Subject: Fogging robot for hospital wards

Hello,

We run infection control for a group of hospitals and want an autonomous disinfection spraying robot, so that staff no longer carry sprayers through infected rooms. We expect to buy 100 a year. It is a mid-priced machine: cost counts, but not ahead of reliability.

It should carry 14 litres of water with 7.5% hydrogen peroxide and give at least 2.5 litres an hour of fog fine enough not to soak bedding. The fog should leave to both sides, above 1.25 m. If the full tank leaks, nothing may reach the floor or the electronics. Nurses must be able to start it and read its state while standing.

The travelling part must be able to leave the fogging equipment standing in a room and collect it again unaided. In between it should lift and carry other loads of up to 1,000 N.

It must stay within 560 mm wide, 1,000 mm long and 1,650 mm high, and 120 kg dry. Floors are vinyl, often wet, up to 8 mm out of flat between the wheels, with 1 in 20 ramps. We need 0.8 m/s, and a stop within 0.5 m on a wet floor. People lean on such machines: 120 N at 1.2 m must not tip it. It must see a 70 mm leg anywhere round it, and have emergency stops to ISO 13850.

It runs on 24 V, draws at most 500 W, and works two hours on a charge. Our wall docks give 20 A through contacts centred 165 mm above the floor; our hand leads give 25 A.

The builder is a special-machine shop with milling, turning, welding, sheet-metal work and assembly. Nearby suppliers offer casting, moulding, forming of plastics, extrusion, printing, coating, gear cutting and circuit boards.

Regards,
Head of Infection Control

# The design

## What the wards ask of the machine

The brief describes two machines: a carrier, and a fogging cabinet that can stand alone. Three cases size them.

- **Wheel load.** The carrier weighs about 70 kg and may carry 1,000 N: 70 × 9.81 + 1,000 = 1,690 N. With the load over the lift axis, 55 mm behind the middle, a rear wheel takes at most about 530 N.
- **Leaning.** The push is 120 N at 1.2 m. The dry robot is the worse case, as it has the least weight to resist. At 95 kg it would tip at 932 N × 156 / 1,200 = 121 N, which leaves no margin. Two steel bars under the floor plate (2.5 kg), a 54 Ah battery in place of 40 Ah (2.5 kg) and the drip tray's high walls (0.8 kg) make it 101 kg, or 129 N.
- **Peroxide.** Everything wet must stand it: stainless steel, PVC, PP, HDPE, fluoroplastics, EPDM or silicone.

## Where the parked cabinet puts its legs

This choice settles the whole layout. A castor with 15 mm trail and a 50 mm wheel sweeps a circle of about 82 mm.

| Question | Option | Result |
|---|---|---|
| Legs | Beside the carrier | 486 skirt + 30 play + 164 castors = 680 mm; limit 560 |
| | Beside a narrower carrier | Skirt 366, track about 254; tips at 990 N × 127 / 1,200 = 105 N |
| | **Ahead and behind** | Length grows, where there is room |
| Drive | Two driven wheels and castors | Cannot leave sideways between the legs |
| | Four steered wheels | Four more motors |
| | **Four mecanum wheels** | Moves sideways with four motors |
| Fog | Pressure nozzles | High-pressure pump; coarser, wetter spray |
| | **Ultrasonic discs and a blower** | Soft fog at 4 mbar |

The carrier's sensor mast stands between the cabinet and the stand's front frame. That frame therefore joins the cabinet only to the right of the mast, and the carrier leaves to its left. The far castor hangs on a 25 × 2 mm tube, 270 mm beyond the last support. On an uneven floor it may carry the whole front end, about 250 N: 250 N × 270 / 770 mm³ = 88 MPa, against a yield of 235.

## Four wheels that all bear

Each 152 mm wheel has a 110 W motor, a 25:1 angled gearbox and a brake. Rated torque is 8 N m, so four wheels push with 4 × 8 / 0.076 = 421 N. A 1 in 20 ramp with 172 kg needs 84 N, plus about 50 N of rolling drag. The wheels carry 60 kg each and the gearboxes 900 N radially, against 530 N on the level. Ramps and off-centre loads can use up the wheels' last 59 N, so the load's permitted height and offset have to be worked out; the wheel's overhang and side thrust are still to be checked with the gearbox's maker.

Mecanum wheels need contact at all four corners. The front axle rocks 1.47° each way on a 16 mm shaft, which takes up 374 × tan 1.47° = 9.6 mm.

## Setting the cabinet down

The deck sinks 60 mm: 30 put the cabinet on its castors, 21 free two locating cones, and 9 are clearance, less 1 for the limit switch. The cones catch 15 mm of error each way.

A 16 × 5 ball screw is driven through a 2:1 belt: 2π × 1 N m × 0.86 / 0.005 m = about 1,080 N, rated at 1,000. At 10 mm/s the full stroke takes 6 s. The screw pushes through a rubber pad, and shoulder screws hold the deck loosely, so it takes hardly any tilt. Four 20 mm rods take that, each in two ball bushes 134 mm apart: 120 N × 1,071 / 134 / 4 = 240 N at an upper bush, against 882 N.

Leaning also tries to roll the dry cabinet off the deck: 120 N × 0.81 m = 97 N m. Its weight resists least towards the rear, with only 440 N × 0.189 m = 83 N m, or 103 N at 1.2 m. A 150 N magnet adds 150 N × 0.362 m = 54 N m; about a quarter of its pull would do, which leaves room for the cabinet floor's coat and thin sheet. It is a permanent one, so a power cut can't loosen the cabinet. Current releases it once the castors stand, and without current the lift, rated at 1,000 N, pulls it off.

## From tank to fog

The tank lies low in the cabinet, in a stainless tray. A leaked tankful stands 123 mm high in it, and a 1 in 20 ramp lifts that by 247 / 20 = 12 mm at a corner. Walls of 125 mm would spill it, so they rise to 200. The leak sensor's first wetting stops the wheels, so that a leak doesn't fill the tray on the move. A pump lifts liquid to a chamber, where a standpipe holds 53 mm over nine discs and returns the surplus. The blower sends air under a baffle and up a riser. The riser's 57 mm bore (2,550 mm²) exceeds the four 26 mm nozzles together (2,120 mm²). A valve drains the chamber after work. A coupling behind the hatch lets the pump empty the tank.

## Making a hundred a year

| Pieces | Material | Process and what it asks |
|---|---|---|
| Frames, axles, stand, ballast | mild steel S235 | Laser, bend, saw, weld, powder coat; flat blanks, stock tube and flat bar |
| Wheel centres, ram, cones | aluminium 6061-T6 | Turning; round shapes |
| Deck, side panels, roof | aluminium 5052-H32 | Laser, bend, rout |
| Skirt, top cover, end panels | PC-ABS | Thermoforming; draft, even wall, trimmed openings |
| Fog cap, neck | PVC | Thermoforming; cemented |
| Mast shells, sensor head, screen housing | PA12 | Printing; bosses without a mould |
| Chamber with its pipes, tray | stainless steel 316 | Laser, bend, saw, weld, passivate |
| Tank | HDPE | Rotational moulding; hollow in one piece |

Injection moulds for the large skins would not pay at this volume.

Motors, gearboxes, wheels, ball screw, bushes, castors, battery, lidars, display, atomiser, pump, valve and blower are bought.

## Leads across moving joints

One spring-contact connector in the deck carries power, data and the stop loop. Its power pads stay dead until a pilot pair has made. Deck leads hang with slack for 60 mm of travel. Drive leads rise through grommets in the floor plate, with free length for the rocking axle. The fog head's lights and its sensor plug in behind the hatch.

## Building it and getting back in

1. Weld and coat the chassis frame with its ballast; fit lift, electronics, scanners and skins.
2. Fit top plate, rods, cover and mast. Screw both axles up from below, complete with drives.
3. Strap in the battery, fit the deck, and tighten the rod flanges with the deck run down.
4. Weld and coat the cabinet's frame and bolt on its stand. Fill it from tray and tank upward; skins and fog head go on last.
5. Drive the carrier in sideways and lift.

For service, the axles drop out below and the battery lifts out once the deck is off. The mast's front comes off with four screws.

## Verdicts

| Target | Verdict |
|---|---|
| 100 a year, mid-priced | Processes suit the volume; cost and service life not shown, both to be worked out |
| 560 × 1,000 × 1,650 mm | Met: 507 × 865 × 1,477, over buttons, latch and castor swing |
| 120 kg dry | Met: 101 kg estimated, and 70 + 45 = 115 kg with carrier and cabinet at the higher masses used above; to be weighed |
| 14 L | Met: 342 × 222 × 188 mm gives 14.2 L |
| Leak contained | Met at rest, on a 1 in 20 ramp too: the liquid ends about 77 mm under the tray's brim, and the ramp lifts it by 12; missed if the tank bursts on the move, where a full stop can spill it |
| 2.5 L/h of fine fog | About 3 L/h expected; output, wetting and reach to be tested |
| Fog to both sides above 1.25 m | Met: nozzles at 1.41 m |
| Use while standing | Met: touch screen centred at 1.24 m |
| Park and fetch unaided | Met on a flat floor: the cones pass 8 mm under the cabinet. 8 mm of unevenness can use that up, so shorter cones or a longer stroke must be worked out; docking to be tested |
| Lift 1,000 N | To be tested: with the deck's own weight the lift pushes about 1,090 N for 6 s, over its 1,000 N rating but under its 2,000 N peak; the motor's maker must confirm this, or a stronger one go in |
| 0.8 m/s, 1 in 20 | Met: 0.95 m/s at 120 rpm; 421 N against about 135 N |
| 8 mm unevenness | Met: 9.6 mm |
| Stop in 0.5 m, wet | 0.955² / (2 × 0.3 × 0.71 × 9.81) = 0.22 m, or 0.29 m down a 1 in 20 ramp, plus reaction; to be tested |
| 120 N at 1.2 m | Missed by the parked cabinet: about 60 N. Riding, dry: 990 N × 156 / 1,200 = 129 N, with the axle leaned and the roller contacts at their innermost; to be tested |
| 70 mm leg | To be tested; the largest blind pocket, at the front corners, is estimated at 60 mm |
| Stops to ISO 13850 | Not shown: the carrier's only button sits at 163 mm, and the standard recommends 0.6 to 1.7 m. It needs one on the mast, not in the model yet. The cabinet's, at 1.20 m, is dead when parked and must not look live |
| 24 V, 500 W | Met on ramps, as the computer switches the 250 W discs off on climbs. With them the filled robot, 129 kg, would need 63 N for the slope and about 38 N for drag, so 440 W + 101 N × 0.95 m/s = 536 W before losses; without them it is 286 W. On the level, at 476 W before losses, to be tested; if these exceed the 24 W left, it must fog at a lower speed |
| Two hours | Met at full draw when new: 54 Ah × 24 V / 500 W = 2.6 h. Worn to 80% it gives a bare 2.07 h, so a test must set when it is replaced; 40 Ah would give 1.9 h when new. At 300 Wh a litre the cells take 4.3 of the pack's 7.5 litres |
| Wall dock and hand lead | Met: contacts at 165 mm rated 20 A, socket rated 25 A |

Besides the tests and changes named in the table, three points stay open; the first is a danger and must go:

- The parked cabinet is narrow and tips under about 60 N at 1.2 m, even in a quiet corner.
- The lowered stand's rail lies in the scanners' plane. Docking therefore has its own scanner fields and a speed under 0.1 m/s; their shorter reach ahead and behind has to be assessed.
- The cabinet's steel frame relies on its coating against peroxide; coated samples with rivet nuts must withstand the fog, or the frame becomes stainless.

Next steps, neither of them yet in the model that follows; both hold up its release, as do the mast's stop button and the cones' clearance:

1. Fit the stand with outriggers that swing out as the cabinet is set down, beyond 120 N × 1,200 / 440 N = 327 mm each side of its middle, and as far behind it: the rear legs, 298 mm off less 15 mm of castor trail, hold only about 283 × 440 / 1,200 = 104 N against a push on the screen. Their hinges, drive and locks have to be worked out within the 5 kg left under 120 kg; if they need more, the ballast gives way, as their weight steadies the riding robot just as well. Ask the buyer whether 560 mm also binds the parked cabinet.
2. Work out a lid for the tray's well, and test it with a tank that bursts in a full stop. Brakes and drag slow the filled robot by (421 + 38) N / 129 kg = 3.6 m/s², which lifts the liquid by 178 mm × 3.6 / 9.81 = 65 mm at a side wall. 77 mm are free, but the liquid's swing can double the rise.

design.py (build123d, millimetres) builds the pieces and their assembly, and ends with product, the parts list, where each made piece names the folder of its shop programs. Its other words: bodies: what moves as one, the first standing still; joins: how the copies of a body hold; joints: a tree, each at 0 in the pose drawn; stops: copies that meet at the end of a range; couples: gears, screws, belts and cables; rolls: how it runs on the floor; cables: drawn only; order: each copy with the way it comes from, and how far; show: about six seconds of the product at work; along: threaded on before the wire is fixed; carries: the load of its use; yearly: how many are made in a year; spec: the ratings, loads, sizes and flows of such a product; drives: what moves each axis; tools: tool points with their payload; unit: two parts of one bought reducer or screw. Part 1 of 6:

FILE: design.py
import functools
import math

from build123d import *

# Fogging robot: a chassis with a lifting deck, and a cabinet that rides on it or parks on its own stand.
# The robot's left is +x, its front is -y; the origin lies on the floor under the middle of the chassis. Heights are over the floor, deck raised.

# ---- Chassis skin
BASE_W, BASE_L, BASE_R = 480, 650, 85
SKIRT_LOW, SKIRT_TOP, SKIRT_WALL = 38, 205, 2.7
SKIRT_LINE = [(-3, SKIRT_LOW), (-1, 110), (2, 118), (4, SKIRT_TOP)]  # inset and height: foot, crease, crease, shoulder
SKIRT_SHOULDER, SKIRT_FLANGE, SKIRT_HOLE = 6, 28, 5
EYELET_Z, EYELET_W, EYELET_H = 174, 76, 28  # window of the floor camera
CHARGE_POCKET = (-141, 172, 128, 46)  # y, z, length, height
SWITCH_POCKET = (165, 166, 76, 42)
POCKET_DEEP, POCKET_WALL, CHARGE_SOCKET_OFF = 22, 2, -34
CONTACT_Y, CONTACT_Z, CONTACT_W, CONTACT_H = 140, 165, 120, 36  # docking contacts on the right side
STOP_POCKET, STOP_POCKET_DEEP, STOP_POCKET_OFF, STOP_HOLE = (0, 163, 110, 56), 28, 24, 22.5  # beside them, sunk: the chassis's stop button and the release switch
PAD_ANGLE, PAD_W, PAD_TOP, PAD_T = 54, 104, 104, 3  # corner pads; the angle is taken from the long axis
WAIST_INSET, WAIST_T, WAIST_TOP, SEAM = 8, 2, 308, 0.5
TAB_INSET, TAB_W, TAB_END_X, TAB_SIDE_Y = 20, 24, 110, 72
LIDAR_SLOT_W, LIDAR_SLOT_H, SCAN_Z = 260, 18, 222
LIDAR_SLOT_Z = SCAN_Z + 4
CORNER_SLOT_X, SEAM_POST, SIDE_SLOT_Y = 55, 14, 80  # the rear lidars look out round each corner, and forward along the whole side past a post at the seam
TRIM_LOW, LENS_LOW, COVER_LOW = 243, 263, 305
LENS_T, LENS_WRAP, LED_Z = 3, 28, 284
AMBER_Z, AMBER_H, AMBER_ANGLE, AMBER_W = 223, 28, 41, 106
COVER_RISE, COVER_WALL = 55, 3
COVER_DRAFT = 0.4  # the dome leans in from its rim to leave its tool
COVER_SIDE, COVER_NOSE, COVER_CORNER = 60, 80, 45  # how far the dome draws in
COVER_TAIL = 250  # its long tail stays a finger's 25 under the floor of the parked cabinet
RANGER_X, RANGER_Y, RANGER_W, RANGER_L = 148, -274, 16, 30
LUG_Y = 90
LINER_T, LINER_LOW, LINER_FALL_Y = 1.5, 322, 185  # it walls the deck's opening to below the lowered deck
LINER_TOP = (358.5, 341.5, 334.5)  # at the nose, along the sides and at its rear ends it follows the cover's cut edge

# ---- Mast and sensor head
MAST_FRONT, MAST_BACK, MAST_WALL, MAST_FOOT = -322, -254, 3, 323
HEAD_Z, HEAD_W, HEAD_H, HEAD_FRONT, HEAD_BACK = 676, 274, 86, -325, -250
MAST_TOP, HEAD_SEAM = HEAD_Z - HEAD_H / 2, 0.8
MAST_W, MAST_R, FLARE_TOP, FLARE_W, FLARE_BACK, FLARE_R = 132, 22, 503, 68, 12, 6  # the foot gains this much in width, at the back and in its corners
BLEND_ROWS = [(-319, 72, 3), (-311, 80, 13), (-298, 77, 22), (-282, 74, 26), (-266, 72, 22), (-253, 64, 9)]  # its sides blend into the cover: y, half width, radius
OVAL_Z, OVAL_W, OVAL_H = 599, 88, 52
SLIT_Z, SLIT_W, SLIT_H = 552, 82, 14
SONAR_Z, SONAR_X, SONAR_D = 510, 17, 14
TOUCH_Z, TOUCH_D = 452, 36
PANE_T, LENS_X = 2, 28
VISOR_W, VISOR_H, VISOR_T, EYE_D = 264, 76, 3, 70
EYE_X = (VISOR_W - VISOR_H) / 2
GRILLE_Y, GRILLE_W, GRILLE_H, GRILLE_T = -299, 196, 12, 1.5
POST_W, POST_FRONT, POST_DEEP, POST_T, POST_TOP = 100, -292, 26, 2, 700
MAST_SCREW_X, MAST_SCREW_Z = 39, (478, 574)  # the bosses of shell and back pass outside the cameras' plugs and leads
MAST_SEAM, MAST_LAP, MAST_PLAY = MAST_BACK - MAST_R, 4, 0.3  # shell and back meet where the rear corners begin
HEAD_SCREW_X, HEAD_SCREW_Z, CAMERA_SCREW_X, BOSS_FLOOR = 20, 688, 22, 6
EYE_BOSS_X, EYE_BOSS_H = 14, 8
MAST_ARM_X, MAST_ARM_FRONT, MAST_ARM_SCREW_Y = 58, -295, (-285, -262)
HEAD_WAY = (20, 662)  # out of the post into the head
BUFFER_X, BUFFER_Y, BUFFER_Z, BUFFER_L, BUFFER_H, BUFFER_T = -73, -288, 415, 20, 26, 3  # the parked stand's stay meets it, 1.5 past the cones' middle

# ---- Chassis frame
FLOOR_Z, FLOOR_T, FLOOR_INSET = 116, 4, 22
FLOOR_TOP = FLOOR_Z + FLOOR_T
ARCH_X, ARCH_Y, MOTOR_WAY = 157, 150, (150, 35)
TUBE, TUBE_WALL, TUBE_R = 25, 2, 3
SPINE_W, SPINE_H, SPINE_FRONT, SPINE_REAR = 60, 30, -303, 280
SPINE_LOW = FLOOR_Z - SPINE_H
BALLAST, BALLAST_X = (70, 90, 25), 78  # two flat bars between the drives, 2.5 kg together: they steady the dry robot against leaning
PILLAR_X, PILLAR_Y, RAIL_FRONT, RAIL_REAR = 197, 105, -245, 195
PLATE_Z, PLATE_T, PLATE_W, CROSS_STRIP = 272, 4, 424, (-20, 15)
PLATE_TOP = PLATE_Z + PLATE_T
BRIDGE_TOP, BRIDGE_T, BRIDGE_FRONT, BRIDGE_W, RIB_X = 190, 4, 20, 250, 112
BRIDGE_BACK = PILLAR_Y - TUBE / 2
BRACKET_T = 4
LIDAR_Y, CORNER_LIDAR, LIDAR_SEAT_Z, LIDAR_SCREW_X, LIDAR_H = -264, (195, 238), 160, 38, 80
LIDAR_W, LIDAR_L, LIDAR_R, LIDAR_ROOM = 60, 58, 8, 2
BATTERY_W, BATTERY_L, BATTERY_H, BATTERY_Y = 230, 180, 180, 185
BATTERY_PLAY = 1  # the pack stands between the bridge's web and the two rear skirt brackets, clear of the sinking apron
BRACKET_REACH = BASE_L / 2 - TAB_INSET - (BATTERY_Y + BATTERY_L / 2 + BATTERY_PLAY)
STRAP_Y, STRAP_T, STRAP_FOOT = 176, 2, 19
CUSHION_L, CUSHION_W, CUSHION_T, CUSHION_FITTED = 180, 20, 5, 3.5  # foam under each strap, squeezed 30%
TRAY_X, TRAY_Y, TRAY_POSTS, TRAY_RISE, TRAY_T = 150, -136, (105, 72), 60, 2
TRAY_TOP = FLOOR_TOP + TRAY_RISE + TRAY_T
EAR, SOCKET_W, SOCKET_SUNK = 6, 18, 4  # from a unit's end to its screw; its row of sockets
UNITS = {  # length, width, height, and the middle of the seat
    "Computer": (150, 88, 48, (0, -190, FLOOR_TOP)),
    "Drive controller": (120, 88, 40, (75, -154, TRAY_TOP)),
    "Logic converter": (50, 34, 22, (-58, -80, TRAY_TOP)),
    "Contactor": (30, 34, 48, (10, -80, TRAY_TOP)),
    "Deck relay": (30, 34, 30, (70, -80, TRAY_TOP)),
    "Safety relay": (70, 50, 60, (80, -20, FLOOR_TOP)),
    "Release unit": (70, 50, 40, (-80, -20, FLOOR_TOP)),
    "Branch fuses": (26, 36, 30, (-124, -90, TRAY_TOP)),
    "Main fuse": (30, 24, 22, (80, 35, BRIDGE_TOP)),
}
TRAY_UNITS, FLOOR_UNITS = ("Drive controller", "Logic converter", "Contactor", "Deck relay", "Branch fuses"), ("Computer", "Safety relay", "Release unit")
BOARD_L, BOARD_W, BOARD_T, BOARD_EDGE, BOARD_RISE = 130, 84, 1.6, 5, 8
BASE_BOARD = (-72, -154)
PLUG_ROW, PLUG_H = 33, 7
BOARD_PLUGS = [(x, PLUG_ROW) for x in (-43, -18, -8, 7, 17, 32, 42)] + [(x, -PLUG_ROW) for x in (-48, -28, -13, 12, 27, 47)]  # supply and CAN, six outputs, six inputs

# ---- Wheel drives
# Four mecanum wheels: the parked cabinet's stand is open only to the side, and the chassis leaves and enters it sideways.
WHEEL_D, WHEEL_W, WHEEL_X, WHEEL_Y = 152, 50, 187, 225
AXLE_Z = WHEEL_D / 2
ROLLERS, ROLLER_D, ROLLER_END_D, ROLLER_L, ROLLER_PIN, ROLLER_LEAN = 12, 22, 17, 52, 5, 45
ROLLER_R = (WHEEL_D - ROLLER_D) / 2
WEB_T, WHEEL_BORE, WHEEL_PCD, HUB_FLANGE, HUB_FLANGE_T = 5, 30, 47, 58, 8
GEAR_X, GEAR_FRAME, GEAR_PILOT, GEAR_PCD = 150, 60, 40, 52  # 60 frame planetary gearbox
GEAR_SHAFT, GEAR_SHAFT_L, GEAR_COLLAR, GEAR_THREAD = 14, 33, 5, 12.5
GEAR_KEY_B, GEAR_KEY_L, GEAR_KEY_Z, GEAR_KEY_SEAT, GEAR_KEY_WAY = 5, 20, 20, 3, 2.3  # DIN 6885
GEAR_REACH, GEAR_NECK, GEAR_RATIO = 72, 55, 25  # output face to motor axis, output axis to motor face
MOTOR_L, MOTOR_PCD, MOTOR_PILOT, BRAKE_L, ENCODER_L = 60, 70, 50, 25, 18  # 60 frame servo motor
HUB_X, HUB_SPIGOT = GEAR_X + GEAR_COLLAR, 3
HUB_SEAT = WHEEL_X - WEB_T / 2 - HUB_X
HUB_L = HUB_SEAT + HUB_SPIGOT
END_WASHER_D, END_WASHER_T = 20, 4  # it spans the hub's bore, and passes the end screw's preload to the hub
BEAM_W, BEAM_H, BEAM_Y = 20, 40, 267
CHEEK_T, CHEEK_LOW, CHEEK_TOP, CHEEK_NOSE = 6, 43, 110, 38
FLANGE_IN, FLANGE_SCREW_X, FLANGE_SCREW_Y = 132, 142, (180, 285)  # the rear axle is screwed up under the floor plate
PIVOT_Z, ROCK, PAD_RUBBER = 64, 1.47, 2  # the front axle rocks this far each way, so that all four wheels bear on an uneven floor
PIVOT_D, BUSH_D, SLEEVE_D, SLEEVE_Y, SLEEVE_L = 16, 18, 26, -281, 100
BLOCK_T, BLOCK_W, BLOCK_H, BLOCK_SCREW, BLOCK_SINK, BLOCK_GAP = 20, 50, 40, 17, (11, 10), 1.2
BLOCK_Y = (SLEEVE_Y - BLOCK_GAP - BLOCK_T / 2, SLEEVE_Y + SLEEVE_L + BLOCK_GAP + BLOCK_T / 2)

# ---- Lift and deck
DECK_TOP, DECK_T, DECK_W, DECK_FRONT, DECK_REAR, DECK_R = 390, 8, 434, -233, 280, 45
DECK_LOW, DECK_EDGE = DECK_TOP - DECK_T, 3
STROKE, STAND_CLEAR, DECK_GAP = 60, 30, 4
APRON_T, APRON_LOW, APRON_NOTCH = 1.5, 341, (70, 16)  # it hangs into the cover at every height of the deck; the mast's leads pass under the notch
APRON_TAIL_Y, APRON_TAIL_LOW = 150, 324  # behind this it hangs lower, as the cover does
ROD_SINK, RAM_SINK = (6.5, 12, 3), (7, 12, 4)  # hole, counterbore and its depth: the rods' flanges float, and are tightened last, with the deck run down
RAM_PAD_T, RAM_SHOULDER = 6, 6  # the deck lies on rubber, loose on four shoulder screws: the ball nut takes thrust and no tilt
SCREW_Y, SCREW_D, SCREW_LEAD, SCREW_L = 55, 16, 5, 113
LIFT_BEARING, LIFT_GROOVE = (12, 28, 8), (1.3, 29.4)  # 7001, and the groove to DIN 472
SCREW_Z = BRIDGE_TOP + 2 * LIFT_BEARING[2]
CUP_D, CUP_PILOT, CUP_FLANGE, CUP_PCD, CUP_H, CUP_FLANGE_T = 40, 36, 68, 58, 20, 7
NUT_Z, NUT_D, NUT_L, NUT_FLANGE, NUT_FLANGE_T, NUT_PCD = 285, 28, 42, 48, 10, 38
BELT_TEETH, BELT_PITCH, BELT_W, SMALL_TEETH, LARGE_TEETH, BELT_SPAN = 75, 3, 9, 20, 40, 66.82  # HTD 3M
PULLEY_Z, PULLEY_HUB, PULLEY_FLANGE, PULLEY_FACE = 158, 7.5, 1.2, 10.3
LIFT_MOTOR_HOLES = 42
GUARD_X, GUARD_SCREW_X, GUARD_W, GUARD_H, GUARD_WALL, GUARD_EAR_T = (-84, 28), (-97, 38), 54, 33, 2, 4
GUIDE_X, GUIDE_Y, GUIDE_D = 160, 125, 20  # each rod runs in two bushes, in top plate and floor plate, which take the cabinet's tilt as radial load
GUIDE_BUSH_D, GUIDE_BUSH_L, GUIDE_FLANGE, GUIDE_FLANGE_D, GUIDE_FLANGE_T, GUIDE_PCD, GUIDE_SINK = 32, 42, 42, 54, 8, 43, 5.1  # LMK20UU
GUIDE_HOLE = GUIDE_BUSH_D + 0.8
ROD_FLANGE, ROD_FLANGE_T, ROD_PCD, ROD_HUB, ROD_SOCKET, ROD_HEAD_SINK = 48, 10, 38, 30, 20, (15, 5)
ROD_LOW, ROD_TOP, ROD_WASHER_T = FLOOR_Z - GUIDE_FLANGE_T, DECK_LOW - ROD_FLANGE_T, 1.5
SWITCH_PLATE_X, SWITCH_LEAD, SWITCH_SET = 42, 1, 3  # each switch trips this far before its stop, and slides this far each way
SWITCH_Z = (NUT_Z - SWITCH_LEAD, NUT_Z - NUT_FLANGE_T - STROKE + SWITCH_LEAD)
HANDOVER = 15  # from this far down to the bottom, a third sensor sees the nut's flange and then the ram
HANDOVER_Z = NUT_Z - NUT_FLANGE_T - HANDOVER
SENSOR_Z = (*SWITCH_Z, HANDOVER_Z)
CONE_X, CONE_Y, CONE_D, CONE_TIP, CONE_H, CONE_GUIDE = 150, -72, 36, 6, 21, 4  # they catch 15 each way; lowered, they pass 8 under the parked cabinet
MAGNET_Y, MAGNET_D, PLUG_Y, PLUG_L, PLUG_W = -85, 50, -135, 60, 30

# ---- Cabinet skin
CAB_W, CAB_FRONT, CAB_REAR, CAB_R, CAB_LOW, CAB_TOP = 480, -230, 405, 42, 418, 1250
CAB_MID = (CAB_FRONT + CAB_REAR) / 2
END_DEEP, END_WALL, END_ROUND = 39, 3.1, 20  # front and rear panel
END_DRAFT = 3  # degrees on their lower lip
SIDE_T, ROOF_T, SIDE_LOW, RETURN = 1.5, 2, 425, 15
EAVES = CAB_TOP - ROOF_T
BAND_Z, BAND_L, BAND_H, BAND_T, BAND_R = 505, 556, 168, 6, 18
SIDE_SCREW_PITCH, END_SCREW_X = 246, 173
VENT_FRONT, VENT_Z, VENT_PITCH, VENT_COLUMNS = -182, 768, 30, 6
VENT_SIZES = [6.6, 6.6, 6.6, 6.6, 6.3, 4.9, 4.9, 3.2, 2.4]  # inner radius of the triangles, row by row from the middle
HATCH_Y, HATCH_Z, HATCH_L, HATCH_H, HATCH_GAP, HINGE_GAP = 140, 1015, 192, 282, 1, 4
HINGE_Y = HATCH_Y - HATCH_L / 2 + HINGE_GAP / 2
LATCH_Z, WING_L, WING_H, HATCH_OPEN = 1134, 22, 17, 168
BUTTON_Y, BUTTON_Z, BUTTON_D = 105, 1206, 40
PANEL_HOLE = 22.3
SCREEN_Y, SCREEN_Z, SCREEN_LEAN, SCREEN_W, SCREEN_H, SCREEN_R = -310, 1237, 20, 300, 200, 30
BEZEL_T, SHELL_T, GLASS_W, GLASS_H = 14, 20, 247, 158
BEZEL_SCREWS, WEDGE_W, WEDGE_H = (133, 80), 170, 70
BACKING_W, BACKING_H, BACKING_T, BACKING_DROP = 110, 72, 2, 35  # steel behind the screen and the stop button; its middle hole lies this far under the top ring
SCREEN_SCREWS = [(s * 38, k * 15 - BACKING_DROP) for s in (1, -1) for k in (1, -1)]

# ---- Fog head
FOG_Y, CAP_W, CAP_L, CAP_R, CAP_LOW, CAP_BAND, CAP_SLOPE, CAP_WALL = 160, 280, 350, 20, 1367, 25, 30, 3
CAP_TOP = CAP_LOW + CAP_BAND + CAP_SLOPE
CAP_DRAFT = 1.4  # the rim leans in this much to leave its tool
NECK_ROWS = [(CAB_TOP, 86, 86, 24), (1280, 89, 90, 22), (1300, 94, 96, 20), (1320, 108, 114, 18), (1340, 138, 154, 17), (1355, 170, 202, 16), (CAP_LOW, 208, 260, 16), (1374, 234, 300, 16)]  # height, width, length, corner; it ends under the cap
NOZZLE_D, NOZZLE_BORE, NOZZLE_L, NOZZLE_SPIGOT, NOZZLE_SEAT, NOZZLE_PITCH = 35, 26, 30, 32.3, 8, 120
NOZZLE_RING, NOZZLE_RING_H = 38, 6
NECK_WALL, NECK_SCREW, NECK_WAY_D, NECK_LEAD_X, COLLAR_H, GLOW_X = 3.15, 28, 9, 1.9, 20, 120

# ---- Stand
LEG_D, LEG_WALL, LEG_X, LEG_Y, STAY_X, LEG_TOP, LEG_BEND = 25, 2, 180, -380, -90, 445, 85
CROSSBAR_Z, CROSSBAR_BEND, RUNG_D, RUNG_ANGLE, COPE = 246, 55, 20, 34, 5
REAR_LEG_Y, STAND_CASTOR_H, PLUG_COLLAR, PLUG_DEEP = 386, 70, 3, 20
LEG_LOW = STAND_CLEAR + STAND_CASTOR_H + PLUG_COLLAR
FOOT_T, FOOT_BOLT_X, FOOT_BOLT_Z = 10, (-152, -118), (436, 470)

# ---- Cabinet frame
PAN_T, BAR, BAR_X, STANDOFF = 3, 20, 195, 40
LIGHT_WALL = 1.5  # of the uprights, side bars and shelf bars
PAN_TOP = DECK_TOP + PAN_T
RING_FRONT, RING_REAR = CAB_FRONT + END_WALL + STANDOFF, CAB_REAR - END_WALL - STANDOFF
RING_X = CAB_W / 2 - SIDE_T - BAR / 2
RING_TOP = EAVES - SIDE_T - BAR / 2
UPRIGHT_Y = (RING_FRONT + 1.5 * BAR, RING_REAR - 1.5 * BAR)
PAN_REAR, SHELF_TOP, SHELF_T, SHELF_W, SHELF_SCREW_X = 400, 851, 3, 366, 150
GUSSET_T = 6
STOP_Z = RING_TOP - BACKING_DROP
SHELF_WAYS, SHELF_LIP = [(135, 5), (-135, 5)], 22
SHELF_DRAINS = [(x, y) for x in (160, -160) for y in (65, 195)]  # what is spilt at the filler falls through these into the drip tray

# ---- Fog unit
TANK_W, TANK_L, TANK_H, TANK_R, TANK_WALL, TANK_Y = 350, 230, 200, 15, 4, 70
DRIP_T, DRIP_H, DRIP_ROOM, DRIP_WELL, DRIP_FOOT, DRIP_SCREW_X = 1, 200, 3, 106, 22, 92  # 24 litres, 8 of them free round the full tank; a leaked tankful stands 123 high, and the rest is for ramps
DRIP_W, DRIP_L = TANK_W + 2 * (DRIP_ROOM + DRIP_T), TANK_L + DRIP_WELL + 2 * (DRIP_ROOM + DRIP_T)
DRIP_Y, WELL_Y = TANK_Y + DRIP_WELL / 2, TANK_Y + TANK_L / 2 + DRIP_ROOM + DRIP_WELL / 2
TANK_STRAP_Y, TANK_STRAP_T = (0, 100), 2
TANK_LOW = PAN_TOP + DRIP_T
TANK_TOP = TANK_LOW + TANK_H
CHAMBER_W, CHAMBER_L, CHAMBER_H, CHAMBER_T, CHAMBER_Y, CHAMBER_FOOT = 180, 280, 150, 1.5, 150, 26
RIM_T, RIM_W, LID_T = 4, 14, 2
GASKET_T, SPONGE_T, GASKET_FITTED, GASKET_STOP_D = 2, 2.5, 1.6, 7  # a ring round each screw limits the squeeze: 20% on solid silicone, 36% on sponge
RIM_TOP = SHELF_TOP + CHAMBER_H + RIM_T
LID_LOW = RIM_TOP + GASKET_FITTED
LID_TOP = LID_LOW + LID_T
ATOMISER_Y, ATOMISER_W, ATOMISER_WINDOW, ATOMISER_HOLES, LIQUID_DEPTH = 200, 160, 128, 144, 53  # the flow over the standpipe adds up to 4
PIPE_Y, PIPE_X, PIPE_WALL, FEED_D, DRAIN_D, OVERFLOW_D = 55, 55, 2, 12, 16, 20
STUB_LOW, PIPE_LOW, DIP_LOW, PIPE_SOCKET, PUMP_L, VALVE_L = 790, 580, 402, 15, 105, 70
PIPE_STAGGER, PIPE_LEAD = 25, 1.2  # the pipes enter the tank's grommets one after the other, each by a chamfer
AIR_PIPE, AIR_D, AIR_LOW, AIR_TOP = (25, 75), 12, TANK_TOP - 2 * TANK_WALL, RIM_TOP - 24  # from under the tank's roof to the air in the chamber: it is never shut, and never drowned
WASTE_D, WASTE_Y, WASTE_Z, WASTE_STUB, WASTE_L = 16, 205, SHELF_TOP + 17, 24, 42  # behind the hatch, over the drip tray: with a hose on the coupling, the pump empties or rinses the tank
RISER_D, RISER_WALL, RISER_TOP, BAFFLE_Y = 60, 1.5, 1270, 102  # it ends below the top of the collar, so condensate runs back
RISER_LEAD, RISER_LEAD_ANGLE, RISER_LEAD_R = 2.5, 15, 0.3  # lead-in to ISO 3601-2, its edges rounded: it is deeper than the O-ring's squeeze of 0.5
BLOWER_X, BLOWER_AXIS, BLOWER_HOLES, BLOWER_PAD_T = -35, (35, 78), (64, 48), 6
BLOWER_Z = LID_TOP + BLOWER_PAD_T + GASKET_FITTED
FILLER_X, FILLER_Y, FILLER_D, FUNNEL_D, FUNNEL_H, FUNNEL_BORE, FUNNEL_STEP = 136, 140, 32, 60, 70, 50, 30
FUNNEL_SCREWS, FUNNEL_PILOT = [(0, 25), (0, -25)], (2.8, 13)
FILLER_THREAD, FILLER_PITCH, FILLER_THREAD_L, FILLER_RELIEF = 54, 2, 12, 3  # M54 x 2
PROBE_D, CHAMBER_PROBE = 12, (72, 255)
DRY_BOX, DRY_BOX_L, DRY_BOX_W, DRY_BOX_H, DRY_BOX_WALL = (-80, -92), 156, 116, 48, 2.5
ENTRY_W, ENTRY_H, ENTRY_T, ENTRY_Z = 110, 38, 10, 30
INLET_W, INLET_T, INLET_ROOM, INLET_WALL, BLOWER_INLET = 120, 10, 12, 2, 70
UNITS["Atomiser converter"] = (110, 80, 45, (100, -92, SHELF_TOP))
UNITS["Hatch sockets"] = (40, 26, 20, (135, 255, SHELF_TOP))
SHELF_UNITS = ("Atomiser converter", "Hatch sockets")

# ---- Edges
EDGE_BREAK = 0.3  # x 45 degrees before coating, where a hand meets a cut edge of side panels, hatch, roof, cabinet floor, sills, aprons and waist

# ---- Fasteners
CEMENT = 0.15  # glue line on formed faces
PITCH = {3: 0.5, 4: 0.7, 5: 0.8, 6: 1, 8: 1.25, 10: 1.5}
CLEAR = {3: 3.4, 4: 4.5, 5: 5.5, 6: 6.6, 8: 9}
CAP_HEAD = {3: (5.5, 2.5), 4: (7, 3), 5: (8.5, 4), 6: (10, 5), 8: (13, 6)}  # head, key
RIVET_NUT = {4: (6, 10.5, 4.5), 5: (7, 12.5, 5.5), 6: (9, 14.5, 6.5)}  # hole, length, thread
CLINCH_NUT = {3: (4.2, 6.3, 1.5), 4: (5.4, 7.9, 2), 6: (8.7, 11, 4)}  # hole, body, height
CABLE_GROMMET = {"Sensor": (12, 8, 16, POST_T), "Head": (20, 15, 25, POST_T), "Harness": (25, 19, 31, FLOOR_T), "Shelf": (35, 28, 42, SHELF_T)}  # hole, bore, flange, panel
BUTTON_HEAD = {3: (5.7, 2), 4: (7.6, 2.5), 5: (9.5, 3), 6: (10.5, 4), 8: (14, 5)}

LOW, HIGH = (Align.CENTER, Align.CENTER, Align.MIN), (Align.CENTER, Align.CENTER, Align.MAX)
UP, DOWN, LEFT, RIGHT, FRONT, REAR = (0, 0, 1), (0, 0, -1), (1, 0, 0), (-1, 0, 0), (0, -1, 0), (0, 1, 0)
SIDES = (1, -1)


# ======== Places and common features
def sin(degrees):
    return math.sin(math.radians(degrees))


def cos(degrees):
    return math.cos(math.radians(degrees))


def facing(x, y, z, way=UP, across=None):
    """A plane through the point, that looks the given way."""
    return Plane((x, y, z), x_dir=across or (REAR if abs(way[0]) > 0.5 else LEFT), z_dir=way)


def at(x, y, z, way=UP, across=None):
    return Location(facing(x, y, z, way, across))


def four(x, y, centre=(0, 0)):
    return [(centre[0] + a * x, centre[1] + b * y) for a in SIDES for b in SIDES]


def circle_of(pcd, start=45, centre=(0, 0)):
    return [(centre[0] + pcd / 2 * cos(start + 90 * k), centre[1] + pcd / 2 * sin(start + 90 * k)) for k in range(4)]


def on(z, points, way=UP):
    return [at(x, y, z, way) for x, y in points]


def boss(d, height, *places):
    """Round bosses that rise from each place."""
    with Locations(*places or [(0, 0, 0)]):
        Cylinder(d / 2, height, align=LOW)


def drill(d, depth, *places):
    """Holes sunk from each place."""
    with Locations(*places):
        Cylinder(d / 2, depth, align=HIGH, mode=Mode.SUBTRACT)


def tap(d, depth, *places):
    """Blind threads, with the tap drill three pitches deeper."""
    drill(d, depth, *places)
    drill(round(d - PITCH[d], 1), depth + 3 * PITCH[d], *places)


def rivet_seats(d, *places):
    """Countersunk holes in a tube's wall, for rivet nuts."""
    with Locations(*places):
        CounterSinkHole(RIVET_NUT[d][0] / 2, RIVET_NUT[d][0] / 2 + 0.5, TUBE_WALL, 90)


def pierce(d, points):
    """Round holes in a sketch."""
    with Locations(*points):
        Circle(d / 2, mode=Mode.SUBTRACT)


def span(x0, x1, y0, y1, r=0, mode=Mode.ADD):
    """A rectangle between its edges."""
    with Locations(((x0 + x1) / 2, (y0 + y1) / 2)):
        if r:
            RectangleRounded(abs(x1 - x0), abs(y1 - y0), r, mode=mode)
        else:
            Rectangle(abs(x1 - x0), abs(y1 - y0), mode=mode)


def shifted(points, by):
    """The line through the points, moved to its left."""
    ways = [(Vector(b) - Vector(a)).normalized() for a, b in zip(points, points[1:])]
    normals = [Vector(-w.Y, w.X) for w in ways]
    pairs = zip([normals[0], *normals], [*normals, normals[-1]])
    return [tuple(Vector(p) + (a + b) * (by / (1 + a.dot(b))))[:2] for p, (a, b) in zip(points, pairs)]


def folded(points, t, r=None):
    """Section of bent sheet, t thick to the left of the points, with the inside radius r."""
    r, other = r or t, shifted(points, t)
    with BuildSketch(mode=Mode.PRIVATE) as section:
        Polygon(*points, *other[::-1], align=None)
        for a, b, c, mate in zip(points, points[1:], points[2:], other[1:]):
            turns_left = (Vector(b) - Vector(a)).cross(Vector(c) - Vector(b)).Z > 0
            for corner, radius in ((b, r + t * turns_left), (mate, r + t * (not turns_left))):
                fillet(section.vertices().sort_by_distance(corner)[0], radius)
    return section.sketch


def turned(*points):
    """Revolves an outline of (diameter, height) about z."""
    with BuildSketch(Plane.XZ) as section:
        Polygon(*[(d / 2, z) for d, z in points], align=None)
    revolve(section.sketch, Axis.Z)


def tube(d, wall, length):
    with BuildPart() as piece:
        Cylinder(d / 2, length, align=LOW)
        Hole(d / 2 - wall)
    return piece.part


def box_tube(width, height, length, wall=TUBE_WALL):
    """Rectangular tube along x, about its middle."""
    with BuildPart() as piece:
        with BuildSketch(Plane.YZ):
            RectangleRounded(width, height, TUBE_R)
            RectangleRounded(width - 2 * wall, height - 2 * wall, TUBE_R - wall, mode=Mode.SUBTRACT)
        extrude(amount=length / 2, both=True)
    return piece.part


def square_tube(size, length, wall=TUBE_WALL):
    return box_tube(size, size, length, wall)


def base_outline(inset, mode=Mode.ADD):
    RectangleRounded(BASE_W - 2 * inset, BASE_L - 2 * inset, BASE_R - inset, mode=mode)


CORNER_X, CORNER_Y = BASE_W / 2 - BASE_R, BASE_L / 2 - BASE_R
GUIDES = four(GUIDE_X, GUIDE_Y)
GUIDE_SCREWS = [p for guide in GUIDES for p in circle_of(GUIDE_PCD, centre=guide)]
ROD_FLANGE_SCREWS = [p for guide in GUIDES for p in circle_of(ROD_PCD, centre=guide)]
CORNERS = [(sx, sy) for sy in (-1, 1) for sx in SIDES]  # front left, front right, rear left, rear right
BLOCK_SCREWS = [(s * BLOCK_SCREW, y) for y in BLOCK_Y for s in SIDES]
FLANGE_SCREWS = [(s * FLANGE_SCREW_X, y) for s in SIDES for y in FLANGE_SCREW_Y]
MOTOR_WAYS = four(*MOTOR_WAY)
TABS = [(x, y, (0, math.copysign(1, y), 0)) for x, y in four(TAB_END_X, BASE_L / 2 - TAB_INSET)] + [(x, y, (math.copysign(1, x), 0, 0)) for x, y in four(BASE_W / 2 - TAB_INSET, TAB_SIDE_Y)]
TRAY_SCREWS = four(*TRAY_POSTS, (0, TRAY_Y))
STRAP_SCREWS = [(s * (BATTERY_W / 2 + STRAP_FOOT - 7), STRAP_Y) for s in SIDES]
RAIL_MID = (RAIL_FRONT + RAIL_REAR) / 2
PLATE_SCREWS = [(s * PILLAR_X, y) for s in SIDES for y in (RAIL_FRONT + 20, RAIL_REAR - 20)]
LUG_SCREWS = four(PILLAR_X, LUG_Y)
RAIL_NUTS = [(y - RAIL_MID, 0) for x, y in PLATE_SCREWS + LUG_SCREWS if x > 0]
MAST_ARM_MID = (MAST_ARM_FRONT + RAIL_FRONT) / 2
MAST_ARM_SCREWS, MAST_ARM_NUTS = [(s * MAST_ARM_X, y) for s in SIDES for y in MAST_ARM_SCREW_Y], [(y - MAST_ARM_MID, 0) for y in MAST_ARM_SCREW_Y]
MAST_SCREWS = [(s * MAST_SCREW_X, z) for z in MAST_SCREW_Z for s in SIDES]
POST_NUTS = [at(s * HEAD_SCREW_X, POST_FRONT, HEAD_SCREW_Z, FRONT) for s in SIDES]
POST_WAYS = {"Sensor": [at(x, POST_FRONT, z, FRONT) for x, z in ((0, TOUCH_Z), (SONAR_X, SONAR_Z), (-SONAR_X, SONAR_Z))], "Head": [at(s * HEAD_WAY[0], POST_FRONT, HEAD_WAY[1], FRONT) for s in SIDES]}
CUP_SCREWS = circle_of(CUP_PCD, centre=(0, SCREW_Y))
LIFT_MOTOR_SCREWS = four(LIFT_MOTOR_HOLES / 2, LIFT_MOTOR_HOLES / 2, (-BELT_SPAN, SCREW_Y))
GUARD_SCREWS = [(x, SCREW_Y) for x in GUARD_SCREW_X]
RAM_SCREWS = circle_of(NUT_PCD, centre=(0, SCREW_Y))
CONES = [(s * CONE_X, CONE_Y) for s in SIDES]
MAGNET_SCREWS = [(s * (MAGNET_D / 2 + 8), MAGNET_Y) for s in SIDES]
PLUG_SCREWS = [(s * (PLUG_L / 2 + 8), PLUG_Y) for s in SIDES]
SIDE_SCREW_Y = [CAB_MID + k * SIDE_SCREW_PITCH for k in (-1, 0, 1)]
ROOF_SCREWS = [(s * RING_X, y) for s in SIDES for y in SIDE_SCREW_Y]
SHELF_SCREWS = [(s * SHELF_SCREW_X, y) for s in SIDES for y in UPRIGHT_Y]
SIDE_BAR_NUTS, CROSS_BAR_NUTS, SHELF_BAR_NUTS = [(y - CAB_MID, 0) for y in SIDE_SCREW_Y], [(s * END_SCREW_X, 0) for s in SIDES], [(s * SHELF_SCREW_X, 0) for s in SIDES]
TANK_STRAP_SCREWS = [(s * BAR_X, y) for s in SIDES for y in TANK_STRAP_Y]
DRIP_SCREWS = four(DRIP_SCREW_X, DRIP_L / 2 + DRIP_FOOT - 7, (0, DRIP_Y))
CHAMBER_SCREWS = four(60, CHAMBER_L / 2 + CHAMBER_FOOT - 7, (0, CHAMBER_Y))
LID_SCREWS = [(s * (CHAMBER_W + RIM_W) / 2, CHAMBER_Y + k * (CHAMBER_L + RIM_W) / 2) for s in (-1, 0, 1) for k in (-1, 0, 1) if s or k]
ATOMISER_SCREWS = [(s * ATOMISER_HOLES / 6, k * ATOMISER_HOLES / 6) for s in (-3, -1, 1, 3) for k in (-3, -1, 1, 3) if 3 in (abs(s), abs(k))]
BLOWER_SCREWS = four(BLOWER_HOLES[0] / 2, BLOWER_HOLES[1] / 2, (BLOWER_X, PIPE_Y))
DRY_BOX_SCREWS = [(DRY_BOX[0] + s * (DRY_BOX_L / 2 + EAR), DRY_BOX[1]) for s in SIDES]
*NECK_SCREWS, NECK_WAY = four(NECK_SCREW, NECK_SCREW, (0, FOG_Y))  # the fourth corner passes the head's two leads
TANK_PORTS = {"Feed": (-PIPE_X, PIPE_Y, FEED_D), "Drain": (PIPE_X, PIPE_Y, DRAIN_D), "Overflow": (0, PIPE_Y, OVERFLOW_D), "Vent": (*AIR_PIPE, AIR_D), "Filler": (FILLER_X, FILLER_Y, FILLER_D), "Probe": (-FILLER_X, FILLER_Y, PROBE_D)}
GROMMET, GROMMET_GRIP = 4, 1  # a pipe grommet's hole is this much wider than its pipe, and its bore this much tighter
RUBBER_GRIP = 0.6  # of a plug in its hole
SKIRT_DRAFT = math.degrees(math.atan((SKIRT_LINE[3][0] - SKIRT_LINE[2][0]) / (SKIRT_LINE[3][1] - SKIRT_LINE[2][1])))
SCREEN = at(0, SCREEN_Y, SCREEN_Z, (0, -cos(SCREEN_LEAN), sin(SCREEN_LEAN)))
NOZZLES = [at(x, y, CAP_TOP - CAP_SLOPE / 2, (math.copysign(1, x), 0, 1)) * Location((0, 0, CEMENT)) for x, y in four((CAP_W - CAP_SLOPE) / 2 - CAP_DRAFT, NOZZLE_PITCH / 2, (0, FOG_Y))]
RUNG_Y, RUNG_Z = LEG_Y + LEG_BEND * (1 - cos(RUNG_ANGLE)), LEG_TOP - LEG_BEND * (1 - sin(RUNG_ANGLE))
FOOT_BOLTS = [(x, z) for x in FOOT_BOLT_X for z in FOOT_BOLT_Z]


def ears(*names):
    """The screws of bought units: one in the ear at each end."""
    return [(x + s * (length / 2 + EAR), y) for length, _, _, (x, y, _) in map(UNITS.get, names) for s in SIDES]


def board_holes(centre=(0, 0)):
    return four(BOARD_L / 2 - BOARD_EDGE, BOARD_W / 2 - BOARD_EDGE, centre)


def on_skirt(way, along, z):
    """A place on the drafted upper wall of the skirt."""
    inset = SKIRT_LINE[2][0] + (z - SKIRT_LINE[2][1]) * math.tan(math.radians(SKIRT_DRAFT))
    x, y = (way[0] * (BASE_W / 2 - inset), along) if way[0] else (along, way[1] * (BASE_L / 2 - inset))
    return at(x, y, z, (way[0] * cos(SKIRT_DRAFT), way[1] * cos(SKIRT_DRAFT), sin(SKIRT_DRAFT)))


def at_corner(sx, sy, angle):
    """The centre of a corner of the chassis, with -y turned that far from the long axis towards the side."""
    return Location((sx * CORNER_X, sy * CORNER_Y, 0), (0, 0, sx * angle if sy < 0 else 180 - sx * angle))


def outboard(x):
    """A place on each wheel's axis, looking outward; its own x points to the middle of the chassis."""
    return [at(sx * x, sy * WHEEL_Y, AXLE_Z, (sx, 0, 0), (0, -sy, 0)) for sx, sy in CORNERS]


# ======== Chassis frame
def make_floor_plate():
    with BuildPart() as plate:
        with BuildSketch(Plane.XY.offset(FLOOR_Z)):
            base_outline(FLOOR_INSET)
            for sx, sy in CORNERS:
                span(sx * ARCH_X, sx * BASE_W, sy * ARCH_Y, sy * BASE_L, 5, Mode.SUBTRACT)
            for s in SIDES:  # closed by the battery
                span(s * (SPINE_W / 2 + 8), s * (BATTERY_W / 2 - 12), BATTERY_Y - 75, BATTERY_Y + 75, 12, Mode.SUBTRACT)
            pierce(11, GUARD_SCREWS)  # a driver reaches the belt guard through these
            pierce(CABLE_GROMMET["Harness"][0], MOTOR_WAYS)
            pierce(CLINCH_NUT[6][0], FLANGE_SCREWS)
            pierce(GUIDE_HOLE, GUIDES)
            pierce(5, STRAP_SCREWS + TRAY_SCREWS + GUIDE_SCREWS)
            pierce(4, ears(*FLOOR_UNITS))
        extrude(amount=FLOOR_T)
    return plate.part


SPINE_MID = (SPINE_FRONT + SPINE_REAR) / 2
SPINE_NUTS = [(y - SPINE_MID, x) for x, y in BLOCK_SCREWS]


def make_spine():
    """Welded under the floor plate; it carries the bridge to both axles."""
    with BuildPart() as spine:
        add(box_tube(SPINE_W, SPINE_H, SPINE_REAR - SPINE_FRONT))
        rivet_seats(6, *on(SPINE_H / 2, SPINE_NUTS))
    return spine.part


def make_ballast():
    """Flat bar, sawn to length and welded under the floor plate, one on each side of the spine."""
    with BuildPart() as bar:
        Box(*BALLAST, align=HIGH)
    return bar.part


def make_pillar():
    return square_tube(TUBE, PLATE_Z - TUBE - FLOOR_TOP)


def make_top_rail():
    with BuildPart() as rail:
        add(square_tube(TUBE, RAIL_REAR - RAIL_FRONT))
        rivet_seats(5, *on(TUBE / 2, RAIL_NUTS))
    return rail.part


def make_front_rail():
    return square_tube(TUBE, 2 * PILLAR_X - TUBE)


def make_mast_arm():
    """Reaches forward from the front rail, under the top plate's tongue for the mast."""
    with BuildPart() as arm:
        add(square_tube(TUBE, RAIL_FRONT - MAST_ARM_FRONT))
        rivet_seats(5, *on(TUBE / 2, MAST_ARM_NUTS))
    return arm.part


def make_bridge():
    """Carries the lift; its web runs on to both rear pillars."""
    with BuildPart() as bridge:
        with BuildSketch(Plane.YZ):
            add(folded([(BRIDGE_BACK, FLOOR_TOP), (BRIDGE_BACK, BRIDGE_TOP), (BRIDGE_FRONT, BRIDGE_TOP)], BRIDGE_T))
        extrude(amount=BRIDGE_W / 2, both=True)
        with BuildSketch(facing(0, BRIDGE_BACK, 0, FRONT)):
            span(-PILLAR_X, PILLAR_X, FLOOR_TOP, BRIDGE_TOP - 5 * BRIDGE_T)
        extrude(amount=BRIDGE_T)
        drill(CUP_PILOT + 0.3, BRIDGE_T, (0, SCREW_Y, BRIDGE_TOP))
        drill(28, BRIDGE_T, (-BELT_SPAN, SCREW_Y, BRIDGE_TOP))
        drill(4, BRIDGE_T, *on(BRIDGE_TOP, CUP_SCREWS + LIFT_MOTOR_SCREWS + GUARD_SCREWS + ears("Main fuse")))
        drill(40, BRIDGE_T, *[at(x, BRIDGE_BACK, 150, REAR) for x in (-BELT_SPAN, 0, BELT_SPAN)])  # a new belt is passed in here
    return bridge.part


def make_bridge_rib():
    back, top = BRIDGE_BACK - BRIDGE_T, BRIDGE_TOP - BRIDGE_T
    with BuildPart() as rib:
        with BuildSketch(Plane.YZ):
            Polygon((back - 50, FLOOR_TOP), (back, FLOOR_TOP), (back, top - 6), (back - 6, top), (BRIDGE_FRONT + 8, top), (BRIDGE_FRONT + 8, top - 20), align=None)
        extrude(amount=BRIDGE_T / 2, both=True)
    return rib.part


def make_switch_plate():
    """Stands on the bridge; its two limit switches and the hand-over sensor see the edges of the ball nut's flange, and are set in slots."""
    with BuildPart() as plate:
        with BuildSketch(Plane.YZ):
            span(-15, 15, 0, SWITCH_Z[0] - BRIDGE_TOP + 14)
            with Locations(*[(0, z - BRIDGE_TOP) for z in SENSOR_Z]):
                SlotCenterToCenter(2 * SWITCH_SET, 8.5, rotation=90, mode=Mode.SUBTRACT)
        extrude(amount=BRIDGE_T)
    return plate.part


def make_skirt_bracket():
    """About its screw; it stands on the floor plate and reaches out under the skirt's flange. The rear pair are the battery's stops, and get no weld on that face."""
    high = SKIRT_TOP - SKIRT_WALL - FLOOR_TOP
    with BuildPart() as bracket:
        with BuildSketch(Plane.XZ):
            add(folded([(8, 0), (-BRACKET_REACH, 0), (-BRACKET_REACH, -high)], BRACKET_T))
        extrude(amount=TAB_W / 2, both=True)
        drill(4, BRACKET_T, (0, 0, 0))
    return bracket.part


def make_lidar_seat():
    half, high = LIDAR_SCREW_X + 16, LIDAR_SEAT_Z - FLOOR_TOP
    with BuildPart() as seat:
        with BuildSketch(Plane.XZ):
            add(folded([(half, -high), (half, 0), (-half, 0), (-half, -high)], BRACKET_T))
        extrude(amount=22, both=True)
        drill(4, BRACKET_T, *[(s * LIDAR_SCREW_X, 0, 0) for s in SIDES])
    return seat.part


def make_corner_seat():
    """Under a rear lidar, x outward: it stands on the floor plate and reaches out over the wheel."""
    leg = FLANGE_IN - CORNER_LIDAR[0] - BRACKET_T
    with BuildPart() as seat:
        with BuildSketch(Plane.XZ):
            add(folded([(15, 0), (leg, 0), (leg, FLOOR_TOP - LIDAR_SEAT_Z)], BRACKET_T))
        extrude(amount=LIDAR_SCREW_X + 7, both=True)
        drill(4, BRACKET_T, *[(0, s * LIDAR_SCREW_X, 0) for s in SIDES])
    return seat.part


def make_top_plate():
    """A frame, open behind: with the deck off, battery, fuses, boards and lift motor are reached and lifted out through it."""
    narrow, wide = GUIDE_X - GUIDE_FLANGE / 2 - 3, PILLAR_X - 19
    with BuildPart() as plate:
        with BuildSketch(Plane.XY.offset(PLATE_Z)):
            span(-PLATE_W / 2, PLATE_W / 2, RAIL_FRONT, RAIL_REAR, 15)
            span(-MAST_ARM_X - 14, MAST_ARM_X + 14, POST_FRONT - 8, RAIL_FRONT + 20, 8)  # tongue for the mast
            for half, front, rear in ((narrow, RAIL_FRONT + 30, CROSS_STRIP[0]), (wide, 30 - GUIDE_Y, CROSS_STRIP[0]), (wide, CROSS_STRIP[1], GUIDE_Y - 30), (narrow, CROSS_STRIP[1], BASE_L)):
                span(-half, half, front, rear, 12, Mode.SUBTRACT)
            pierce(GUIDE_HOLE, GUIDES)
            pierce(5, GUIDE_SCREWS)
            pierce(CLEAR[5], PLATE_SCREWS + LUG_SCREWS + MAST_ARM_SCREWS)
        extrude(amount=PLATE_T)
    return plate.part


def make_mast_post():
    back = POST_FRONT + POST_DEEP
    with BuildPart() as post:
        with BuildSketch(Plane.XY.offset(PLATE_TOP)):
            add(folded([(-POST_W / 2, back), (-POST_W / 2, POST_FRONT), (POST_W / 2, POST_FRONT), (POST_W / 2, back)], POST_T))
        extrude(amount=POST_TOP - PLATE_TOP)
        drill(CLINCH_NUT[4][0], POST_T, *POST_NUTS)
        drill(CLEAR[4], POST_T, *[at(x, POST_FRONT, z, FRONT) for x, z in MAST_SCREWS])
        drill(CLEAR[3], POST_T, *[at(s * CAMERA_SCREW_X, POST_FRONT, z, FRONT) for s in SIDES for z in (OVAL_Z, SLIT_Z)])
        drill(20, POST_T, *[at(0, POST_FRONT, z, FRONT) for z in (OVAL_Z, SLIT_Z)])  # the cameras' plugs
        for name, places in POST_WAYS.items():
            drill(CABLE_GROMMET[name][0], POST_T, *places)
    return post.part


def make_electronics_tray():
    with BuildPart() as tray:
        with BuildSketch(Plane.XY.offset(TRAY_TOP - TRAY_T)):
            span(-TRAY_X, TRAY_X, TRAY_Y - TRAY_POSTS[1] - 9, TRAY_Y + TRAY_POSTS[1] + 9, 8)
            pierce(GUIDE_D + 8, [(s * GUIDE_X, -GUIDE_Y) for s in SIDES])
            pierce(CLEAR[5], TRAY_SCREWS)
            pierce(CLINCH_NUT[4][0], ears(*TRAY_UNITS))
            pierce(CLINCH_NUT[3][0], board_holes(BASE_BOARD))
        extrude(amount=TRAY_T)
    return tray.part


def hold_down(inside, high, foot, t, width, screw):
    """A strap along x over something that stands on z = 0, with a screw in each foot."""
    a = inside / 2
    with BuildPart() as strap:
        with BuildSketch(Plane.XZ):
            add(folded([(-a - foot, 0), (-a, 0), (-a, high), (a, high), (a, 0), (a + foot, 0)], t))
        extrude(amount=width / 2, both=True)
        drill(screw[1], t, *[(s * screw[0], 0, t) for s in SIDES])
    return strap.part


def make_battery_strap():
    return hold_down(BATTERY_W + 2, BATTERY_H + CUSHION_FITTED, STRAP_FOOT, STRAP_T, 30, (STRAP_SCREWS[0][0], CLEAR[5]))


def make_strap_cushion():
    with BuildPart() as cushion:
        with BuildSketch():
            RectangleRounded(CUSHION_L, CUSHION_W, 3)
        extrude(amount=-CUSHION_T)
    return cushion.part


def make_io_board():
    with BuildPart() as board:
        with BuildSketch():
            Rectangle(BOARD_L, BOARD_W)
            pierce(3.2, board_holes())
        extrude(amount=BOARD_T)
    return board.part


# ======== Wheel drives
def make_rear_beam():
    return box_tube(BEAM_W, BEAM_H, 2 * GEAR_X)


def make_front_beam():
    with BuildPart() as beam:
        add(make_rear_beam())
        drill(SLEEVE_D, BEAM_W, at(0, BEAM_W / 2, 0, REAR))
    return beam.part


def make_cheek():
    """Welded to a beam's end, about the wheel's axis: x points to the beam, and y up. It takes the gearbox's pilot."""
    with BuildPart() as cheek:
        with BuildSketch():
            span(-CHEEK_NOSE, BEAM_Y - WHEEL_Y + BEAM_W / 2 + 3, CHEEK_LOW - AXLE_Z, CHEEK_TOP - AXLE_Z, 4)
            Circle(GEAR_PILOT / 2 + 0.1, mode=Mode.SUBTRACT)
            pierce(CLEAR[5], circle_of(GEAR_PCD))
        extrude(amount=CHEEK_T / 2, both=True)
    return cheek.part

def make_axle_flange():
    """Welded on a rear cheek; about the middle between its screws, x outward."""
    half = (FLANGE_SCREW_Y[1] - FLANGE_SCREW_Y[0]) / 2
    with BuildPart() as flange:
        with BuildSketch():
            span(FLANGE_IN - FLANGE_SCREW_X, GEAR_X + CHEEK_T - FLANGE_SCREW_X, -half - 10, half + 10, 4)
            pierce(CLEAR[6], [(0, s * half) for s in SIDES])
        extrude(amount=FLOOR_Z - CHEEK_TOP)
    return flange.part


def make_pivot_sleeve():
    """Welded through the front beam, and reamed afterwards."""
    d = SLEEVE_D - 0.2
    with BuildPart() as sleeve:
        turned((BUSH_D + 1, 0), (d - 1, 0), (d, 0.5), (d, SLEEVE_L - 0.5), (d - 1, SLEEVE_L), (BUSH_D + 1, SLEEVE_L), (BUSH_D, SLEEVE_L - 0.5), (BUSH_D, 0.5))
    return sleeve.part


PIVOT_L = BLOCK_Y[1] - BLOCK_Y[0] + BLOCK_T


def make_pivot_shaft():
    with BuildPart() as shaft:
        Cylinder(PIVOT_D / 2, PIVOT_L, align=LOW)  # ground bar, h6
        chamfer(shaft.edges().filter_by(GeomType.CIRCLE), 1)
    return shaft.part


def make_pivot_block():
    """About the pivot shaft, which runs along x. It is screwed up from below, so that the axle drops out with its drives."""
    top = SPINE_LOW - PIVOT_Z
    with BuildPart() as block:
        with Locations((0, 0, top)):
            Box(BLOCK_T, BLOCK_W, BLOCK_H, align=HIGH)
        drill(PIVOT_D, BLOCK_T, at(BLOCK_T / 2, 0, 0, LEFT))
        with Locations(*[at(0, s * BLOCK_SCREW, top - BLOCK_H, DOWN) for s in SIDES]):
            CounterBoreHole(CLEAR[6] / 2, BLOCK_SINK[0] / 2, BLOCK_SINK[1])
        drill(5, BLOCK_H - top, at(0, 0, top - BLOCK_H, DOWN))
    return block.part


def make_wheel_centre():
    """The hub, z outward: it is drawn against the collar of the gearbox's shaft, and its keyway runs right through."""
    spigot, back = WHEEL_BORE - 0.05, HUB_SEAT - HUB_FLANGE_T
    with BuildPart() as hub:
        turned((GEAR_SHAFT + 1, 0), (WHEEL_BORE - 1, 0), (WHEEL_BORE, 0.5), (WHEEL_BORE, back), (HUB_FLANGE, back), (HUB_FLANGE, HUB_SEAT), (spigot, HUB_SEAT), (spigot, HUB_L - 0.5), (spigot - 1, HUB_L), (GEAR_SHAFT, HUB_L), (GEAR_SHAFT, 0.5))
        with BuildSketch():
            span(0, GEAR_SHAFT / 2 + GEAR_KEY_WAY, -GEAR_KEY_B / 2, GEAR_KEY_B / 2)
        extrude(amount=HUB_L, mode=Mode.SUBTRACT)
        drill(5, HUB_FLANGE_T, *on(HUB_SEAT, circle_of(WHEEL_PCD)))
    return hub.part


# ======== Lift
def make_screw_cup():
    """Holds the two bearings of the ball screw; z = 0 lies on the bridge."""
    (_, seat, width), (slot, root) = LIFT_BEARING, LIFT_GROOVE
    with BuildPart() as cup:
        turned((23, -BRIDGE_T), (CUP_PILOT - 1, -BRIDGE_T), (CUP_PILOT, 0.5 - BRIDGE_T), (CUP_PILOT, 0), (CUP_FLANGE, 0), (CUP_FLANGE, CUP_FLANGE_T), (CUP_D, CUP_FLANGE_T), (CUP_D, CUP_H - 0.5), (CUP_D - 1, CUP_H),
               (seat + 1, CUP_H), (seat, CUP_H - 0.5), (seat, 2 * width + slot), (root, 2 * width + slot), (root, 2 * width), (seat, 2 * width), (seat, 0), (23, 0))
        drill(CLEAR[4], CUP_FLANGE_T, *on(CUP_FLANGE_T, circle_of(CUP_PCD)))
    return cup.part


RAM_L, RAM_BORE, RAM_SEAT = DECK_LOW - RAM_PAD_T - NUT_Z, 24, NUT_L - NUT_FLANGE_T + 2
BRIDGE_LOW = BRIDGE_TOP - BRIDGE_T


def make_belt_guard():
    """Hangs under the bridge, round belt and pulleys.."""
    (left, right), front, back = GUARD_X, SCREW_Y - GUARD_W / 2, SCREW_Y + GUARD_W / 2
    with BuildPart() as guard:
        with BuildSketch(Plane.XY.offset(BRIDGE_LOW)):
            span(left, right, front, back, 5)
        extrude(amount=-GUARD_H)
        with BuildSketch(Plane.XY.offset(BRIDGE_LOW)):
            SlotCenterPoint((sum(GUARD_SCREW_X) / 2, SCREW_Y), GUARD_SCREWS[0], 12)
            pierce(CLEAR[4], GUARD_SCREWS)
        extrude(amount=-GUARD_EAR_T)
        with BuildSketch(Plane.XY.offset(BRIDGE_LOW)):
            span(left + GUARD_WALL, right - GUARD_WALL, front + GUARD_WALL, back - GUARD_WALL, 5 - GUARD_WALL)
        extrude(amount=GUARD_WALL - GUARD_H, mode=Mode.SUBTRACT)
    return guard.part
